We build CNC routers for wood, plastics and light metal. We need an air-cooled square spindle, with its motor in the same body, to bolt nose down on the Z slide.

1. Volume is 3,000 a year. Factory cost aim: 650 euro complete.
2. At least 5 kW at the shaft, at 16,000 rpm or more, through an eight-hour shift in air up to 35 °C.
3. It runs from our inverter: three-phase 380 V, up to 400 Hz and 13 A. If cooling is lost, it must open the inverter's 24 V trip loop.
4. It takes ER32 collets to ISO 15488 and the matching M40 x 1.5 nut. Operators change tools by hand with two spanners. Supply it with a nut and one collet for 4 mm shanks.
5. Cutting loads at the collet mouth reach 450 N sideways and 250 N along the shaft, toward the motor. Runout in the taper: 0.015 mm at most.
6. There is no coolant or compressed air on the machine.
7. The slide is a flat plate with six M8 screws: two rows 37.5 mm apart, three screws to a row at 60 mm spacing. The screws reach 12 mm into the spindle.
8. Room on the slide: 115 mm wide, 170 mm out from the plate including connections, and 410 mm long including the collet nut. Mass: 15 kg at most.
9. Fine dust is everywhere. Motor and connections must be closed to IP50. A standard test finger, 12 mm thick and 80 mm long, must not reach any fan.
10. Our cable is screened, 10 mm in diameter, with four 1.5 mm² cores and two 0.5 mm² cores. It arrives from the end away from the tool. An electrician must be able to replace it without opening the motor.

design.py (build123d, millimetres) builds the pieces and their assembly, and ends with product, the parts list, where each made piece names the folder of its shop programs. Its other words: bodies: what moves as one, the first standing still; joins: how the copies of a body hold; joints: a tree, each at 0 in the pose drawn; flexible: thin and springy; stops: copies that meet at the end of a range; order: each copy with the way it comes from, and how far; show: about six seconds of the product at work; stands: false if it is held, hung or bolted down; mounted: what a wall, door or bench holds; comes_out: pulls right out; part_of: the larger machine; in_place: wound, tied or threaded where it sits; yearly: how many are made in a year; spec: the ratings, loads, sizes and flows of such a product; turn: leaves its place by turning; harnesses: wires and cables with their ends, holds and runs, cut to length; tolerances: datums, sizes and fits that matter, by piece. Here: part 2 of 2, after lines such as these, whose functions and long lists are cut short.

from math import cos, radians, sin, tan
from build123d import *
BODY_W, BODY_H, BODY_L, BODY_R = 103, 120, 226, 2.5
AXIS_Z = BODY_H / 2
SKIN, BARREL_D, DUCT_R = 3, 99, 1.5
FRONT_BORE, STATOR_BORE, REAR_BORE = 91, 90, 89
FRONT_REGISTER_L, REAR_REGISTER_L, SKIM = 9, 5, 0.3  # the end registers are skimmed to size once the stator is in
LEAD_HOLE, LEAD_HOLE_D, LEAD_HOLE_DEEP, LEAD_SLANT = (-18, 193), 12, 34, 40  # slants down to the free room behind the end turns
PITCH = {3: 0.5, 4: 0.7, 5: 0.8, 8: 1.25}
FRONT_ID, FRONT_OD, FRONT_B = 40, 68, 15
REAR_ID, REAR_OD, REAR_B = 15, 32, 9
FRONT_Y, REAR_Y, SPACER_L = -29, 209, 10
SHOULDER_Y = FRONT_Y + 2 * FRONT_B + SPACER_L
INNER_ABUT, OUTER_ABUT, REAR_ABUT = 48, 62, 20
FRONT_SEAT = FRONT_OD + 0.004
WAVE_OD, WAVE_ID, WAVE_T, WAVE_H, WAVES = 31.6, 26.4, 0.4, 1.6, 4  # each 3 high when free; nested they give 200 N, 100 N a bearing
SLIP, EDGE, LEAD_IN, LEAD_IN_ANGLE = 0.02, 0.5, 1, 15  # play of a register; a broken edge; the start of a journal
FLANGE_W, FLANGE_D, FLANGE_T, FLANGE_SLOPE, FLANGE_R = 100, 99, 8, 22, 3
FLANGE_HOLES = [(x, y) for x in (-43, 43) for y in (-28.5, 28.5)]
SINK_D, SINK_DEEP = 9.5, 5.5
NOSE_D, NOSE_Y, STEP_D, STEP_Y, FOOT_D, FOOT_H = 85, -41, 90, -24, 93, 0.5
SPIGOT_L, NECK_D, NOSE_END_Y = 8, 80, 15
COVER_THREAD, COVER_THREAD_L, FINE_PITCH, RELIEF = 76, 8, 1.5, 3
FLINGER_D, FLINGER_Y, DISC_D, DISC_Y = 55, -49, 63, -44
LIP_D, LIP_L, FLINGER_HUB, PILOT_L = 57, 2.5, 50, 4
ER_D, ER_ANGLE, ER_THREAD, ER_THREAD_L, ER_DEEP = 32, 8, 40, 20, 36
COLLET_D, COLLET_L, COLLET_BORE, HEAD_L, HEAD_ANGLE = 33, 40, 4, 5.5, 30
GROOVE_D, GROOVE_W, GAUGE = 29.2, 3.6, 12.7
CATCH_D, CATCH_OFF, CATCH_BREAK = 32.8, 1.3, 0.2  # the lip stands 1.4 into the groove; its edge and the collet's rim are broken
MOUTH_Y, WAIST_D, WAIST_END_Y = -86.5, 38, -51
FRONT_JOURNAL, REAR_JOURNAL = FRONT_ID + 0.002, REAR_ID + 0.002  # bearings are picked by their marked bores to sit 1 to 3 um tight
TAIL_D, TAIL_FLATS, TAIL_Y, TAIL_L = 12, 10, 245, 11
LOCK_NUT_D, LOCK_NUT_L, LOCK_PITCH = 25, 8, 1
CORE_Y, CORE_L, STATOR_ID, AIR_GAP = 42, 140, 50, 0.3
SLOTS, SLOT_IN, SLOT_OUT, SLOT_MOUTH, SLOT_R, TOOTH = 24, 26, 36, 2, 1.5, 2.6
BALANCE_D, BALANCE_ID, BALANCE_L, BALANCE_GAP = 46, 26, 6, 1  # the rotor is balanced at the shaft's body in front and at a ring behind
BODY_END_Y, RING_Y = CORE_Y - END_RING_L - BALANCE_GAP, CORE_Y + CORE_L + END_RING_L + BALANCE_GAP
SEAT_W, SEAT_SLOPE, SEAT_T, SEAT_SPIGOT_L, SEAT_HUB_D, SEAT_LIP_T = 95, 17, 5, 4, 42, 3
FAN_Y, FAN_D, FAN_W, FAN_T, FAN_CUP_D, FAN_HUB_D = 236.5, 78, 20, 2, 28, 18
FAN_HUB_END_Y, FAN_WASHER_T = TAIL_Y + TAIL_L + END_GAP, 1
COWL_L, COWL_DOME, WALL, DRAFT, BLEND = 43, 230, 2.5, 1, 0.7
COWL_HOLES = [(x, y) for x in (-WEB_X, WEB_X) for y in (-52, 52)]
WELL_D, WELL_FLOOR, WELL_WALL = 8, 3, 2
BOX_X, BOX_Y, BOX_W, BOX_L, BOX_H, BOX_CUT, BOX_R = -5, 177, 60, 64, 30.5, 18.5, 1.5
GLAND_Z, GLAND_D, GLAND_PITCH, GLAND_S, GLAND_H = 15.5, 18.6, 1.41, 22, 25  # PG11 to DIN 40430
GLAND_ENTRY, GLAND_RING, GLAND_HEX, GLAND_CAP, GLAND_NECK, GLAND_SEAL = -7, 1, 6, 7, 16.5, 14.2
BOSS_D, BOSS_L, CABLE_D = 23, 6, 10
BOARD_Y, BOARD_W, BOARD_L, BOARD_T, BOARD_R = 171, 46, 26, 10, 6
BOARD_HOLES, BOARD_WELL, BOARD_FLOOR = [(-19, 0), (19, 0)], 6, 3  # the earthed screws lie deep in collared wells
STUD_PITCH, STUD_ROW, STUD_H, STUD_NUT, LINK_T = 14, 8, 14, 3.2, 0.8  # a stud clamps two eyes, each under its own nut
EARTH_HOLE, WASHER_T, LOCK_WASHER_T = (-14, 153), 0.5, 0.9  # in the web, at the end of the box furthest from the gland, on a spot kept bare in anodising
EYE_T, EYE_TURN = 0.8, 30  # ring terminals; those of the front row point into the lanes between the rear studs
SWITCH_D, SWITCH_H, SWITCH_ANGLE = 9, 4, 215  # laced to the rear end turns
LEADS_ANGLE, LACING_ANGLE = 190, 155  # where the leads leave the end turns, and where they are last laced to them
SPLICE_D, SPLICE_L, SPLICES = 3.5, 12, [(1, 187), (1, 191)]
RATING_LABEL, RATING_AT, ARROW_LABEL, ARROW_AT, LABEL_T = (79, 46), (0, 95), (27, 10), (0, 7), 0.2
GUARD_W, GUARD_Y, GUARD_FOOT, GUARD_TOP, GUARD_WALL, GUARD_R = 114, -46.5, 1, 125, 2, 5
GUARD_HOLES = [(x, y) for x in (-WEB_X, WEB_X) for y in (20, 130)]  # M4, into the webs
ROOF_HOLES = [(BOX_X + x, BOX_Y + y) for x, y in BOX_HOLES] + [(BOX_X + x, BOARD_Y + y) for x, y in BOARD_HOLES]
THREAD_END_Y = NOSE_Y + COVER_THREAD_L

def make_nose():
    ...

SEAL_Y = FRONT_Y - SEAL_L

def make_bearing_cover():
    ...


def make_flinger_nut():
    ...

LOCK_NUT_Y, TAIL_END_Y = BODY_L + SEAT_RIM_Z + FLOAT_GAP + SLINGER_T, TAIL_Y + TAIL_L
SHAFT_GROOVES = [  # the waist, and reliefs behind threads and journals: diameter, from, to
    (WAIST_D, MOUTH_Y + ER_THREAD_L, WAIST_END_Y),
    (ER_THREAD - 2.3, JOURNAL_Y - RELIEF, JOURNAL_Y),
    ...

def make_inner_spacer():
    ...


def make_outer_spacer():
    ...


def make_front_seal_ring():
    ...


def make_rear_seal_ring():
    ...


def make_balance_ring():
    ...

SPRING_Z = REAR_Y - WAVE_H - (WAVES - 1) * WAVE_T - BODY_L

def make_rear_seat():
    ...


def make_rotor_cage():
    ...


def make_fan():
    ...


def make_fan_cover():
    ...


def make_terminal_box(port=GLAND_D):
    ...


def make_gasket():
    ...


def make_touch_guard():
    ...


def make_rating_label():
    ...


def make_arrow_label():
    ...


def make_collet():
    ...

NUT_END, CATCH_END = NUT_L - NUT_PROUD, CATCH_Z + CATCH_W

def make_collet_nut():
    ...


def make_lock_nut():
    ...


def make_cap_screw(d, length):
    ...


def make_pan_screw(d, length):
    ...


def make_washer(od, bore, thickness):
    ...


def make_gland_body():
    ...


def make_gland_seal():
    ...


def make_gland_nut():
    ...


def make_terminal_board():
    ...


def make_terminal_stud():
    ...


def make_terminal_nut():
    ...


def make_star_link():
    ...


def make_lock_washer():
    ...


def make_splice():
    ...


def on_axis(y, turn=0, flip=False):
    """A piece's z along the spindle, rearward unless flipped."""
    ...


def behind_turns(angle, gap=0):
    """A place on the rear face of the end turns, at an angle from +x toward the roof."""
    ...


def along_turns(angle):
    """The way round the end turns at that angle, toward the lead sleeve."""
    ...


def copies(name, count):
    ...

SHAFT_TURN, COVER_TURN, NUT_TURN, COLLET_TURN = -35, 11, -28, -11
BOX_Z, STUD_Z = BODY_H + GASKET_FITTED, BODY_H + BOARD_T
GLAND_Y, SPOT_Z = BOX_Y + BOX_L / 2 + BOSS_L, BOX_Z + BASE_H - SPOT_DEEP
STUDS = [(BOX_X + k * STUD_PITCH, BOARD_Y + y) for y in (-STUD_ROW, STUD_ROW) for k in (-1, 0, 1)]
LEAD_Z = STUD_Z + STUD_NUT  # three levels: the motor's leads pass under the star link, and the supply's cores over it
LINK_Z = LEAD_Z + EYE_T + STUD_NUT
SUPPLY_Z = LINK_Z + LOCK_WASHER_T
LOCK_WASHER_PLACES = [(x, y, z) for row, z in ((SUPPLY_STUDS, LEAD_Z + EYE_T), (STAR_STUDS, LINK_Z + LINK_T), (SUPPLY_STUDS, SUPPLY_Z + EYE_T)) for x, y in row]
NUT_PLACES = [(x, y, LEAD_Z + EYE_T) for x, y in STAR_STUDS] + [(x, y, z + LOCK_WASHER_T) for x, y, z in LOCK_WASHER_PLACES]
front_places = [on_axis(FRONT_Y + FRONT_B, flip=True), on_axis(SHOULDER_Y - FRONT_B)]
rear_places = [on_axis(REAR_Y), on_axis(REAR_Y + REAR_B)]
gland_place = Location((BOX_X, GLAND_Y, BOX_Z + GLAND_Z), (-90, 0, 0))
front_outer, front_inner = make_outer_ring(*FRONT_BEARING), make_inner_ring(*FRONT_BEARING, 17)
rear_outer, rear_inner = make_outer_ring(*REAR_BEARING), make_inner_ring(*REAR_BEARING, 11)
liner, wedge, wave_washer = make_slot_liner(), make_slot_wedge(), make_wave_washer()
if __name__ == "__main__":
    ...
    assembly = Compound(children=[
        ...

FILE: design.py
        on_axis(CORE_Y) * make_rotor_cage(),  # Rotor cage-1
        on_axis(RING_Y + BALANCE_L, flip=True) * make_balance_ring(),  # Balance ring-1
        on_axis(0) * make_nose(),  # Nose-1
        *[on_axis(SINK_DEEP - FLANGE_T, flip=True) * Pos(x, y) * make_cap_screw(5, 12) for x, y in FLANGE_HOLES],  # Nose screw
        *[place * front_outer for place in front_places],  # Front bearing outer ring
        *[place * front_inner for place in front_places],  # Front bearing inner ring
        on_axis(FRONT_Y + FRONT_B) * make_inner_spacer(),  # Inner spacer-1
        on_axis(FRONT_Y + FRONT_B) * make_outer_spacer(),  # Outer spacer-1
        on_axis(SEAL_Y) * make_front_seal_ring(),  # Front seal ring-1
        on_axis(0, COVER_TURN) * make_bearing_cover(),  # Bearing cover-1
        on_axis(0) * make_flinger_nut(),  # Flinger nut-1
        on_axis(MOUTH_Y - GAUGE, COLLET_TURN) * make_collet(),  # Collet-1
        on_axis(MOUTH_Y - GAUGE, NUT_TURN) * make_collet_nut(),  # Collet nut-1
        on_axis(BODY_L) * make_rear_seat(),  # Rear seat-1
        *[on_axis(BODY_L + SEAT_T) * Pos(x, y) * make_cap_screw(5, 16) for x, y in FLANGE_HOLES],  # Seat screw
        *[on_axis(BODY_L + SPRING_Z + k * WAVE_T) * wave_washer for k in range(WAVES)],  # Wave washer
        *[place * rear_outer for place in rear_places],  # Rear bearing outer ring
        *[place * rear_inner for place in rear_places],  # Rear bearing inner ring
        on_axis(LOCK_NUT_Y, flip=True) * make_rear_seal_ring(),  # Rear seal ring-1
        on_axis(LOCK_NUT_Y) * make_lock_nut(),  # Lock nut-1
        on_axis(FAN_Y, SHAFT_TURN) * make_fan(),  # Fan-1
        on_axis(FAN_HUB_END_Y) * make_washer(15, 5.3, FAN_WASHER_T),  # Fan washer-1
        on_axis(FAN_HUB_END_Y + FAN_WASHER_T) * make_cap_screw(5, 12),  # Fan screw-1
        on_axis(BODY_L) * make_fan_cover(),  # Fan cover-1
        *[on_axis(BODY_L + WELL_FLOOR) * Pos(x, y) * make_cap_screw(4, 12) for x, y in COWL_HOLES],  # Cover screw
        Location((BOX_X, BOARD_Y, BODY_H)) * make_terminal_board(),  # Terminal board-1
        *[Location((x, y, STUD_Z)) * make_terminal_stud() for x, y in STUDS],  # Terminal stud
        Location((BOX_X, BOARD_Y + STUD_ROW, LINK_Z)) * make_star_link(),  # Star link-1
        *[Location(at) * make_lock_washer() for at in LOCK_WASHER_PLACES],  # Terminal lock washer
        *[Location(at) * make_terminal_nut() for at in NUT_PLACES],  # Terminal nut
        *[Location((x, y, BODY_H + BOARD_FLOOR)) * make_pan_screw(3, 10) for x, y in ROOF_HOLES[4:]],  # Board screw
        Location((*EARTH_HOLE, BODY_H)) * make_washer(8, 4.3, WASHER_T),  # Earth washer-1
        Location((*EARTH_HOLE, BODY_H + WASHER_T + EYE_T)) * make_lock_washer(),  # Earth lock washer-1
        Location((*EARTH_HOLE, BODY_H + WASHER_T + EYE_T + LOCK_WASHER_T)) * make_pan_screw(4, 10),  # Earth screw-1
        *[Location((x - SPLICE_L / 2, y, BODY_H + SPLICE_D / 2), (0, 90, 0)) * make_splice() for x, y in SPLICES],  # Splice
        Location((BOX_X, BOX_Y, BODY_H)) * make_gasket(),  # Gasket-1
        Location((BOX_X, BOX_Y, BOX_Z)) * make_terminal_box(),  # Terminal box-1
        *[Location((x, y, SPOT_Z)) * make_pan_screw(3, 12) for x, y in ROOF_HOLES[:4]],  # Box screw
        gland_place * make_gland_body(),  # Gland body-1
        gland_place * make_gland_seal(),  # Gland seal-1
        gland_place * make_gland_nut(),  # Gland nut-1
        Location((0, 0, 0)) * make_touch_guard(),  # Touch guard-1
        *[Location((x, y, GUARD_TOP)) * make_pan_screw(4, 12) for x, y in GUARD_HOLES],  # Guard screw
        Location((*RATING_AT, GUARD_TOP)) * make_rating_label(),  # Rating label-1
        Location((*ARROW_AT, GUARD_TOP)) * make_arrow_label(),  # Arrow label-1
    ])

MADE = {
    "Housing": ("aluminium 6063-T6", "anodised aluminium"),
    "Stator core": ("electrical steel M270-35A", "steel"),
    "Slot liner": ("aramid paper", "#e0d2a8 plastic"),
    "Slot wedge": ("aramid paper", "#e0d2a8 plastic"),
    "Winding": ("copper winding", "copper"),
    "Shaft": ("alloy steel 42CrMo4", "ground steel"),
    "Rotor core": ("electrical steel M270-35A", "steel"),
    "Rotor cage": ("aluminium A380", "aluminium"),
    "Balance ring": ("steel C45", "steel"),
    "Nose": ("steel C45", "nickel"),
    "Inner spacer": ("steel C45", "ground steel"),
    "Outer spacer": ("steel C45", "ground steel"),
    "Front seal ring": ("steel C45", "blackened steel"),
    "Rear seal ring": ("steel C45", "blackened steel"),
    "Bearing cover": ("steel C45", "blackened steel"),
    "Flinger nut": ("steel C45", "blackened steel"),
    "Rear seat": ("steel C45", "blackened steel"),
    "Fan": ("PA6-GF30", "black plastic"),
    "Fan cover": ("PA6-GF30", "#3a3a3d plastic"),
    "Touch guard": ("PA6-GF30", "#3a3a3d plastic"),
    "Gasket": ("rubber NBR", "black rubber"),
    "Terminal box": ("PA6-GF30 V0", "#303032 plastic"),
    "Rating label": ("PET", "#a9adb3 plastic"),
    "Arrow label": ("PET", "#f2ea1a plastic"),
}
BEARING_7008 = {  # the fit raises the preload to about 190 N, which a thrust of 630 N would lift
    "bought": "angular contact bearing 7008, 40 x 68 x 15, 15 deg, P4, ceramic balls, 2RZ sealed and greased, matched DB pair, light preload 100 N",
    "material": "bearing steel 100Cr6", "finish": "ground steel",
}
BEARING_7002 = {**BEARING_7008, "bought": "angular contact bearing 7002, 15 x 32 x 9, 15 deg, P4, 2RZ sealed and greased, matched DT pair"}
GLAND = {"bought": "nylon cable gland PG11 with ribbed cap, 22 x 25, for cable 5 to 10 mm", "material": "pa6", "finish": "#303032 plastic"}
BOARD = {"bought": "motor terminal board 46 x 26, ribbed, 6 studs M4, 500 V, 25 A", "material": "brass", "finish": "brass"}
LOCK_WASHER = {"bought": "spring lock washer M4, DIN 127 B, 4.1 x 7.6 x 0.9", "material": "zinc steel", "finish": "zinc steel", "grams": 0.2}
FRONT, REAR, UP, DOWN = [0, -1, 0], [0, 1, 0], [0, 0, 1], [0, 0, -1]
LINERS, WEDGES = copies("Slot liner", SLOTS), copies("Slot wedge", SLOTS)
LOCK_WASHERS, NUTS = copies("Terminal lock washer", len(LOCK_WASHER_PLACES)), copies("Terminal nut", len(NUT_PLACES))
HOUSING_SCREWS = [name for kind in ("Nose", "Seat", "Cover", "Guard") for name in copies(f"{kind} screw", 4)] + copies("Board screw", 2)
THREAD_LOCKED = [("Flinger nut-1", "Shaft-1"), ("Fan screw-1", "Shaft-1"), ("Bearing cover-1", "Nose-1"), *[(name, "Housing-1") for name in HOUSING_SCREWS]]
LIP_OPEN = Vector(1, 0, 0).rotate(Axis.Y, NUT_TURN)
LIP_AT = Vector(0, MOUTH_Y - GAUGE + HEAD_L, AXIS_Z) - LIP_OPEN * COLLET_D / 2
LEAD_WAY = Vector(UP).rotate(Axis.X, LEAD_SLANT)


def thread(male, d, pitch, start, end):
    return {"male": male, "d": d, "pitch": pitch, "from": [0, 0, start], "to": [0, 0, end]}


def put(names, way, travel):
    return {"put": names, "from": way, "travel": travel}


def in_box(x, y, z):
    """A place measured from the roof under the middle of the terminal box."""
    return [BOX_X + x, BOX_Y + y, BODY_H + z]


def in_gland(z):
    return [BOX_X, GLAND_Y + z, BOX_Z + GLAND_Z]


def eye(on, at, turn, after):
    """A ring terminal DIN 46234 4-2.5 with shrink tube over its barrel, crimped on after threading; turn 0 points rearward."""
    return {"on": on, "by": "ring M4", "at": at, "out": Vector(REAR).rotate(Axis.Z, turn), "row": UP, "fitted_in_place": True, "after": after}


def splice_ends(side, after):
    return {end: {"on": name, "drawn": name, "by": "splice", "at": [x + side * SPLICE_L / 2, y, BODY_H + SPLICE_D / 2], "out": [side, 0, 0], "fitted_in_place": True, "after": after}
            for end, name, (x, y) in zip(TRIP_ENDS, copies("Splice", 2), SPLICES)}


def run(start, end, length, *points, dressed=True):
    """A free length between two ends or holds, led along places in the terminal box."""
    return {"via": [start, length, *[in_box(*point) for point in points], end], "dressed": dressed}


# Wiring, marked to IEC 60034-8; the thermal switch, TB1 and TB2, lies in the inverter's 24 V trip loop
AMPS, TRIP_AMPS = 12, 0.02
PHASE_COLOURS = {"U": "brown", "V": "black", "W": "grey"}
LEAD_TURNS = {"U1": EYE_TURN, "V1": EYE_TURN, "W1": EYE_TURN, "W2": 0, "U2": 15, "V2": EYE_TURN}
SUPPLY_ENDS, TRIP_ENDS = ["U1", "V1", "W1"], ["TB1", "TB2"]
STATOR_LEADS = {
    "name": "Stator leads",
    "after": "Lead sleeve-1",
    "ends": {  # each lead is brazed to its coil end, sleeved and laced in; all six are drawn from one place
        "winding": {"on": "Winding-1", "by": "lead", "at": behind_turns(LEADS_ANGLE), "out": 2 * along_turns(LEADS_ANGLE) + Vector(REAR)},
        "switch": {"on": "Thermal switch-1", "by": "lead", "at": behind_turns(SWITCH_ANGLE, SWITCH_H / 2) + along_turns(SWITCH_ANGLE) * SWITCH_D / 2, "out": along_turns(SWITCH_ANGLE)},
        **{end: eye(f"Terminal stud-{k + 1}", [*STUDS[k], LEAD_Z], LEAD_TURNS[end], "Board screw-1") for k, end in enumerate(LEAD_TURNS)},
        **splice_ends(-1, "Splice-1"),
    },
    "holds": {  # glass tape, varnished with the winding; a plug of neutral-curing silicone in the sleeve's mouth
        "lacing": {"by": "tape", "on": "Winding-1", "at": behind_turns(LACING_ANGLE, 4), "along": along_turns(LACING_ANGLE), "after": "Thermal switch-1"},
        "seal": {"by": "glue", "on": "Lead sleeve-1", "at": in_box(-13, 19, -2), "along": UP, "after": "Splice-1"},
    },
    "runs": [
        ["winding", 22, "lacing"],
        ["switch", 35, behind_turns(LEADS_ANGLE, 2) - (5, 0, 0), "lacing"],
        run("lacing", "seal", 52, (-13, 35, -23), (-13, 20, -5)),
        run("seal", "U1", 36, (-18, 13, 11), (-21.5, 2, 15)),
        run("seal", "V1", 36, (-9, 13, 12), (-7, 2, 14.5)),
        run("seal", "W1", 44, (-5, 17, 9), (5, 12, 13), (7, 2, 14.5)),
        run("seal", "W2", 23, (-14, 22, 10.5)),
        run("seal", "U2", 24, (-8, 19, 11)),
        run("seal", "V2", 33, (-6, 21, 8), (4, 18, 13)),
        run("seal", "TB1", 25, (-12, 13, 6), (-8, 11, 3), dressed=False),
        run("seal", "TB2", 22, (-9, 16, 6), (-5, 15, 3), dressed=False),
    ],
    "wires": [
        *[[end, f"winding.{k + 1}", f"{end}.1", f"AWG14 PTFE 600 V {PHASE_COLOURS[end[0]]}", AMPS] for k, end in enumerate(LEAD_TURNS)],
        *[[end, f"switch.{k + 1}", f"{end}.1", "AWG22 PTFE 600 V white", TRIP_AMPS] for k, end in enumerate(TRIP_ENDS)],
    ],
}
CORES = [*[(end, f"1.5 mm2 {PHASE_COLOURS[end[0]]}", AMPS) for end in SUPPLY_ENDS], ("PE", "1.5 mm2 green-yellow", 0), *[(end, "0.5 mm2 white", TRIP_AMPS) for end in TRIP_ENDS]]
SUPPLY_CABLE = {  # the inverter's cable, rated 600 V and 105 C, as far as the gland's mouth; its screen is earthed at the inverter, and cut back and sleeved here
    "name": "Supply cable",
    "after": "Earth washer-1",
    "ends": {
        "inverter": {"by": "open", "at": in_gland(GLAND_H), "out": FRONT},
        "jacket": {"by": "strip", "at": in_gland(GLAND_ENTRY - 1), "along": FRONT},
        "PE": eye("Earth screw-1", [*EARTH_HOLE, BODY_H + WASHER_T], -90, "Earth screw-1"),
        **{end: eye(f"Terminal stud-{k + 1}", [*STUDS[k], SUPPLY_Z], -EYE_TURN, "Earth screw-1") for k, end in enumerate(SUPPLY_ENDS)},
        **splice_ends(1, "Earth washer-1"),
    },
    "holds": {"gland": {"by": "Gland seal-1", "at": in_gland(GLAND_CAP + 1), "along": FRONT, "after": "Box screw-1"}},
    "runs": [
        ["inverter", 17, "gland"],
        {"via": ["gland", 16, "jacket"], "cover": "shrink"},
        run("jacket", "U1", 37, (-5, 16, 21), (-7, 2, 21.5)),
        run("jacket", "V1", 37, (5, 16, 20), (7, 2, 21.5)),
        run("jacket", "W1", 45, (10, 19, 18), (19, 11, 20)),
        run("jacket", "PE", 81, (1, 16, 23), (7, 5, 25.5), (7, -20, 25), (13, -23, 10)),  # the longest core, and the last to be pulled tight
        run("jacket", "TB1", 40, (11, 20, 12), (19, 13, 5), dressed=False),
        run("jacket", "TB2", 35, (9, 22, 9), (17, 17, 4), dressed=False),
    ],
    "cables": [{"kind": "4x1.5+2x0.5 screened chain cable", "d": CABLE_D, "from": "inverter", "to": "jacket", "cores": [[end, end, end, size, amps] for end, size, amps in CORES]}],
    "wires": [[end, f"jacket.{end}", f"{end}.1", size, amps] for end, size, amps in CORES],
}

THREADS = {
    "Shaft": [thread(True, ER_THREAD, FINE_PITCH, MOUTH_Y, MOUTH_Y + ER_THREAD_L), thread(True, ER_THREAD, FINE_PITCH, WAIST_END_Y, SHAFT_GROOVES[1][1]),
              thread(True, REAR_ID, LOCK_PITCH, SHAFT_GROOVES[-1][2], TAIL_Y)],
    "Nose": [thread(False, COVER_THREAD, FINE_PITCH, NOSE_Y, THREAD_END_Y)],
    "Bearing cover": [thread(True, COVER_THREAD, FINE_PITCH, NOSE_Y, THREAD_END_Y)],
    "Flinger nut": [thread(False, ER_THREAD, FINE_PITCH, FLINGER_Y, SEAL_Y - PILOT_L)],
}

product = {
    "name": "Air-cooled square router spindle, 6 kW, ER32",
    "yearly": 3000,
    "part_of": "CNC router",
    "stands": False,
    "mounted": ["Housing-1"],
    "pieces": {
        **{name: {"folder": name.lower().replace(" ", "_"), "material": material, "finish": finish, "threads": THREADS.get(name, [])} for name, (material, finish) in MADE.items()},
        "Collet": {"bought": "collet ER32, ISO 15488 B, 4 to 3 mm", "material": "spring steel", "finish": "ground steel", "grams": 170},
        "Collet nut": {"bought": "collet nut ER32 UM, M40 x 1.5, 50 x 23, hardened, balanced", "material": "alloy steel 42CrMo4", "finish": "blackened steel", "grams": 145,
                       "threads": [thread(False, ER_THREAD, FINE_PITCH, CATCH_END + RELIEF, NUT_END)]},
        "Front bearing outer ring": {**BEARING_7008, "grams": 86},
        "Front bearing inner ring": {**BEARING_7008, "grams": 105},
        "Rear bearing outer ring": {**BEARING_7002, "grams": 15},
        "Rear bearing inner ring": {**BEARING_7002, "grams": 15},
        "Wave washer": {"bought": "wave spring washer for bearing 6201, 31.6 x 26.4 x 0.4, 50 N", "material": "spring steel", "finish": "bright steel", "grams": 0.7, "flexible": True},
        "Lock nut": {"bought": "precision lock nut M15 x 1, 25 x 8, radial screws", "material": "alloy steel 42CrMo4", "finish": "blackened steel", "grams": 19,
                     "threads": [thread(False, REAR_ID, LOCK_PITCH, 0, LOCK_NUT_L)]},
        "Nose screw": {"bought": "ISO4762 M5x12", "finish": "blackened steel"},
        "Seat screw": {"bought": "ISO4762 M5x16"},
        "Fan screw": {"bought": "ISO4762 M5x12"},
        "Fan washer": {"bought": "large or penny washer ISO7093 M5, 15 x 1, zinc steel", "material": "steel", "finish": "zinc steel", "grams": 1.5},
        "Cover screw": {"bought": "ISO4762 M4x12", "finish": "blackened steel"},
        "Box screw": {"bought": "ISO7045 M3x12", "finish": "blackened steel"},  # over the duct the point passes right through, so all the skin's thread bears
        "Board screw": {"bought": "ISO7045 M3x10"},
        "Guard screw": {"bought": "ISO7045 M4x12", "finish": "blackened steel"},
        "Earth screw": {"bought": "ISO7045 M4x10"},
        "Earth washer": {"bought": "small washer ISO7092 M4, 8 x 0.5, zinc steel", "material": "steel", "finish": "zinc steel", "grams": 0.15},
        "Earth lock washer": LOCK_WASHER,
        "Lead sleeve": {"bought": "silicone insulating sleeving 10 x 1, 180 C, cut to length", "material": "silicone", "finish": "#a5482f rubber", "grams": 1},
        "Stator pin": {"bought": "slotted spring pin ISO 8752 4 x 18, heavy duty, 11.24 kN", "material": "spring steel", "finish": "oiled spring steel", "grams": 1},
        "Thermal switch": {"bought": "bimetal winding protector 9 x 4, insulated, with leads, opens at 140 C, 250 V 2.5 A", "material": "PET", "finish": "white plastic", "grams": 2},
        "Splice": {"bought": "insulated butt splice terminal 0.2 to 0.5 mm2, 3.5 x 12", "material": "pa6", "finish": "yellow plastic", "grams": 0.3},
        "Terminal board": {**BOARD, "material": "bakelite", "finish": "#5a3522 plastic", "grams": 10},
        "Terminal stud": {**BOARD, "grams": 3.4, "threads": [thread(True, 4, PITCH[4], STUD_NUT, STUD_H)]},
        "Star link": {"bought": "terminal link for 3 studs M4 at 14, 8 x 0.8, 25 A", "material": "brass", "finish": "brass", "grams": 1.5},
        "Terminal lock washer": LOCK_WASHER,
        "Terminal nut": {"bought": "ISO4032 M4", "material": "brass", "finish": "brass"},
        "Gland body": {**GLAND, "grams": 4.5, "threads": [thread(True, GLAND_D, GLAND_PITCH, *span) for span in ((GLAND_RING, GLAND_ENTRY), (GLAND_HEX, GLAND_NECK))]},
        "Gland seal": {**GLAND, "material": "rubber", "finish": "black rubber", "grams": 1.4},
        "Gland nut": {**GLAND, "grams": 3, "threads": [thread(False, GLAND_D, GLAND_PITCH, GLAND_CAP, GLAND_NECK)]},
    },
    "bodies": {
        "frame": ["Housing-1"],  # the rear outer rings slide a tenth or two on their spring as the spindle warms
        "spindle": ["Shaft-1", "Rotor core-1", "Rotor cage-1", "Balance ring-1", *copies("Front bearing inner ring", 2), "Inner spacer-1", "Front seal ring-1",
                    "Flinger nut-1", *copies("Rear bearing inner ring", 2), "Rear seal ring-1", "Lock nut-1", "Fan-1", "Fan washer-1", "Fan screw-1"],
        "nut": ["Collet nut-1", "Collet-1"],  # a seated collet stays still in the taper while the nut turns
    },
    "joins": [
        ["Stator core-1", "Housing-1", "press"],  # shrunk in with the housing at 170 C
        ["Stator pin-1", "Housing-1", "press"],
        ["Stator pin-1", "Stator core-1", "press"],
        *[[name, "Stator core-1", "glue"] for name in LINERS + WEDGES],  # impregnating varnish, as on the winding
        *[["Winding-1", name, "glue"] for name in LINERS + ["Thermal switch-1"]],
        ["Lead sleeve-1", "Housing-1", "glue"],  # neutral-curing (alkoxy) silicone sealant
        ["Rotor cage-1", "Rotor core-1", "overmould"],
        *[[name, "Shaft-1", "press"] for name in ["Rotor core-1", "Balance ring-1", *copies("Front bearing inner ring", 2), *copies("Rear bearing inner ring", 2)]],  # each goes on warm
        *[[*pair, "glue"] for pair in THREAD_LOCKED],  # medium thread lock, which hand tools undo
        ["Collet-1", "Collet nut-1", "snap"],
        ["Rating label-1", "Touch guard-1", "glue"],
        ["Arrow label-1", "Touch guard-1", "glue"],
    ],
    "joints": [
        {"name": "spin", "type": "hinge", "on": "frame", "moves": "spindle", "at": [0, 0, AXIS_Z], "axis": FRONT},
        {"name": "unclamp", "type": "screw", "on": "spindle", "moves": "nut", "at": [0, MOUTH_Y, AXIS_Z], "axis": FRONT, "pitch": FINE_PITCH, "range": [0, 2520], "comes_out": True},
    ],
    "stops": [{"joint": "unclamp", "at": 0, "between": ["Collet-1", "Shaft-1"]}],
    "harnesses": [STATOR_LEADS, SUPPLY_CABLE],
    "order": [
        {"put": ["Housing-1"]},
        {"group": "stator", "steps": [
            {"put": ["Stator core-1"]},
            put(LINERS, FRONT, 150),
            put(WEDGES, FRONT, 150),  # the inserter pushes them in together with the coils, before the end turns are formed
            {"put": ["Winding-1"], "in_place": "wound"},
            put(["Thermal switch-1"], REAR, 10),
        ]},
        put(["@stator"], FRONT, 215),  # its leads stay tucked into its bore until the housing's ends are finished
        put(["Stator pin-1"], DOWN, 25),  # the yoke is drilled through the housing's hole; then the housing's end faces and registers are finished
        put(["Lead sleeve-1"], LEAD_WAY, 45),  # then the leads, still without their eyes, are fed up it from the open rear end
        {"group": "rotor", "steps": [{"put": ["Rotor core-1"]}, put(["Rotor cage-1"], REAR, 160)]},  # the cage is cast in the core, not pushed in
        {"group": "cartridge", "steps": [
            {"put": ["Shaft-1"]},
            put(["@rotor"], REAR, 230),
            put(["Balance ring-1"], REAR, 70),  # then the core's rim is ground from the journals, and the rotor is balanced
            put(["Front bearing outer ring-2", "Front bearing inner ring-2"], FRONT, 105),
            put(["Outer spacer-1", "Inner spacer-1"], FRONT, 90),
            put(["Front bearing outer ring-1", "Front bearing inner ring-1"], FRONT, 80),
            put(["Nose-1"], REAR, 305),  # warm, over the rotor
            put(["Front seal ring-1"], FRONT, 65),
            put(["Bearing cover-1"], FRONT, 65),
            put(["Flinger nut-1"], FRONT, 60),
        ]},
        put(["@cartridge"], FRONT, 265),

        put(copies("Nose screw", 4), FRONT, 60),
        put(["Rear seat-1"], REAR, 60),
        put(copies("Seat screw", 4), REAR, 25),
        *[put([name], REAR, 55) for name in copies("Wave washer", WAVES)],
        put(["Rear bearing outer ring-1", "Rear bearing inner ring-1"], REAR, 50),
        put(["Rear bearing outer ring-2", "Rear bearing inner ring-2"], REAR, 40),
        put(["Rear seal ring-1"], REAR, 35),
        put(["Lock nut-1"], REAR, 25),
        put(["Fan-1"], REAR, 25),
        put(["Fan washer-1"], REAR, 10),
        put(["Fan screw-1"], REAR, 20),  # 1 N m; then the balance is trimmed, by screws in the flinger nut and by shaving the fan's rim
        put(["Fan cover-1"], REAR, 40),
        put(copies("Cover screw", 4), REAR, 50),
        put(["Terminal board-1", *copies("Terminal stud", 6)], UP, 10),
        put(copies("Board screw", 2), UP, 30),  # then the six leads are cut to length, crimped and laid on their studs
        put(NUTS[:3], UP, 25),
        put(["Star link-1"], UP, 25),
        put(LOCK_WASHERS[:6], UP, 25),
        put(NUTS[3:9], UP, 25),  # 1.2 N m, as on every terminal
        put(copies("Splice", 2), UP, 25),  # crimped on the thermal switch's leads; then the sleeve's mouth is sealed
        put(["Gasket-1"], UP, 30),
        {"group": "box", "steps": [{"put": ["Terminal box-1"]}, put(["Gland body-1", "Gland seal-1", "Gland nut-1"], REAR, 15)]},  # threaded on the cable, and pushed well back
        put(["Earth washer-1"], UP, 30),
        put(["Earth lock washer-1"], UP, 30),
        put(["Earth screw-1"], UP, 35),  # through the earth core's eye, between the two washers; then the phases go on
        put(LOCK_WASHERS[6:], UP, 25),
        put(NUTS[9:], UP, 25),
        put(["@box"], UP, 30),  # it slides along the connected cable, over the studs and down
        put(copies("Box screw", 4), UP, 40),  # about 0.25 N m squeezes the gasket by a fifth; the gland is tightened last
        put(["Touch guard-1"], FRONT, 315),  # its roof is open behind, and passes the terminal box on both sides
        put(copies("Guard screw", 4), UP, 40),
        {"group": "chuck", "steps": [  # the collet is hooked under the lip, then swung in until it clicks
            {"put": ["Collet nut-1"]},
            {"put": ["Collet-1"], "turn": {"at": LIP_AT, "axis": LIP_OPEN.cross(Vector(REAR)), "angle": 8}, "path": [CATCH_OFF * LIP_OPEN, [0, 30, 0]]},
        ]},
        put(["@chuck"], FRONT, 35),
        put(["Rating label-1", "Arrow label-1"], UP, 35),
    ],
    "show": [{"move": {"unclamp": 1440}, "seconds": 1.2}, {"move": {"unclamp": 0}, "seconds": 1.2}, {"move": {"spin": 2880}, "seconds": 3.6, "steady": True}],
    "tolerances": {  # seats for P4 bearings, the registers that line them up, and the four faces that set the wave washers' height
        "Shaft": {"datums": [[0, INNER_ABUT / 2 - 1, SHOULDER_Y], [0, FRONT_JOURNAL / 2, 0]], "features": [
            {"at": [0, FRONT_JOURNAL / 2, 0], "size": [-0.006, 0.001]},
            {"at": [0, REAR_JOURNAL / 2, REAR_Y + REAR_B], "size": [-0.004, 0.001], "position": 0.015},
            {"at": [0, REAR_ABUT / 2 - 1, REAR_Y], "place": 0.05},
        ]},
        "Nose": {"datums": [[0, FLANGE_D / 2 - 1, 0], [0, (FRONT_BORE - SLIP) / 2, SPIGOT_L / 2]], "features": [
            {"at": [0, (FRONT_BORE - SLIP) / 2, SPIGOT_L / 2], "size": "js5"},
            {"at": [0, FRONT_SEAT / 2, 0], "size": [-0.004, 0.004], "position": 0.01},
            {"at": [0, OUTER_ABUT / 2 + 1, SHOULDER_Y], "place": 0.05},
        ]},
        "Rear seat": {"datums": [[0, SEAT_W / 2 - 1, 0], [0, (REAR_BORE - SLIP) / 2, -SEAT_SPIGOT_L / 2]], "features": [
            {"at": [0, (REAR_BORE - SLIP) / 2, -SEAT_SPIGOT_L / 2], "size": "js5"},
            {"at": [0, REAR_OD / 2, SPRING_Z / 2], "size": "H5", "position": 0.01},
            {"at": [0, WAVE_ID / 2, SPRING_Z], "place": 0.05},
        ]},
        "Housing": {"datums": [[0, 0, BARREL_D / 2 - 1], [FRONT_BORE / 2, FRONT_REGISTER_L / 2, 0]], "features": [
            {"at": [FRONT_BORE / 2, FRONT_REGISTER_L / 2, 0], "size": "JS6"},
            {"at": [STATOR_BORE / 2, BODY_L / 2, 0], "size": "JS6"},
            {"at": [REAR_BORE / 2, BODY_L - REAR_REGISTER_L / 2, 0], "size": "JS6", "position": 0.03},
            {"at": [0, BODY_L, BARREL_D / 2 - 1], "place": 0.05},
        ]},
    },
    "spec": {
        "mates": [["Shaft-1", "ER32 chuck"], ["Collet-1", "ER32 collet"], ["Collet nut-1", "ER32 nut"], ["Housing-1", "M8"]],
        "size": [369, 114, 151], "grams": 13900, "volts": 380, "watts": 6000, "ip": 50,  # in star; fuses and the 12 A overload trip are the inverter's
        "loads": [
            {"joint": "spin", "newton_metres": 3.18},
            {"joint": "unclamp", "newton_metres": 135},
            {"on": "Shaft-1", "newtons": 500, "way": [1, 0, 0], "at": [0, MOUTH_Y, AXIS_Z]},
            {"on": "Shaft-1", "newtons": 300, "way": REAR, "at": [0, MOUTH_Y, AXIS_Z]},
        ],
        "flows": [{"of": "air", "bar": 0.015, "in": [0, BODY_L + COWL_L - 2, AXIS_Z + 15], "out": [38, 2, AXIS_Z + 47], "bore": 3.5}],
    },
}
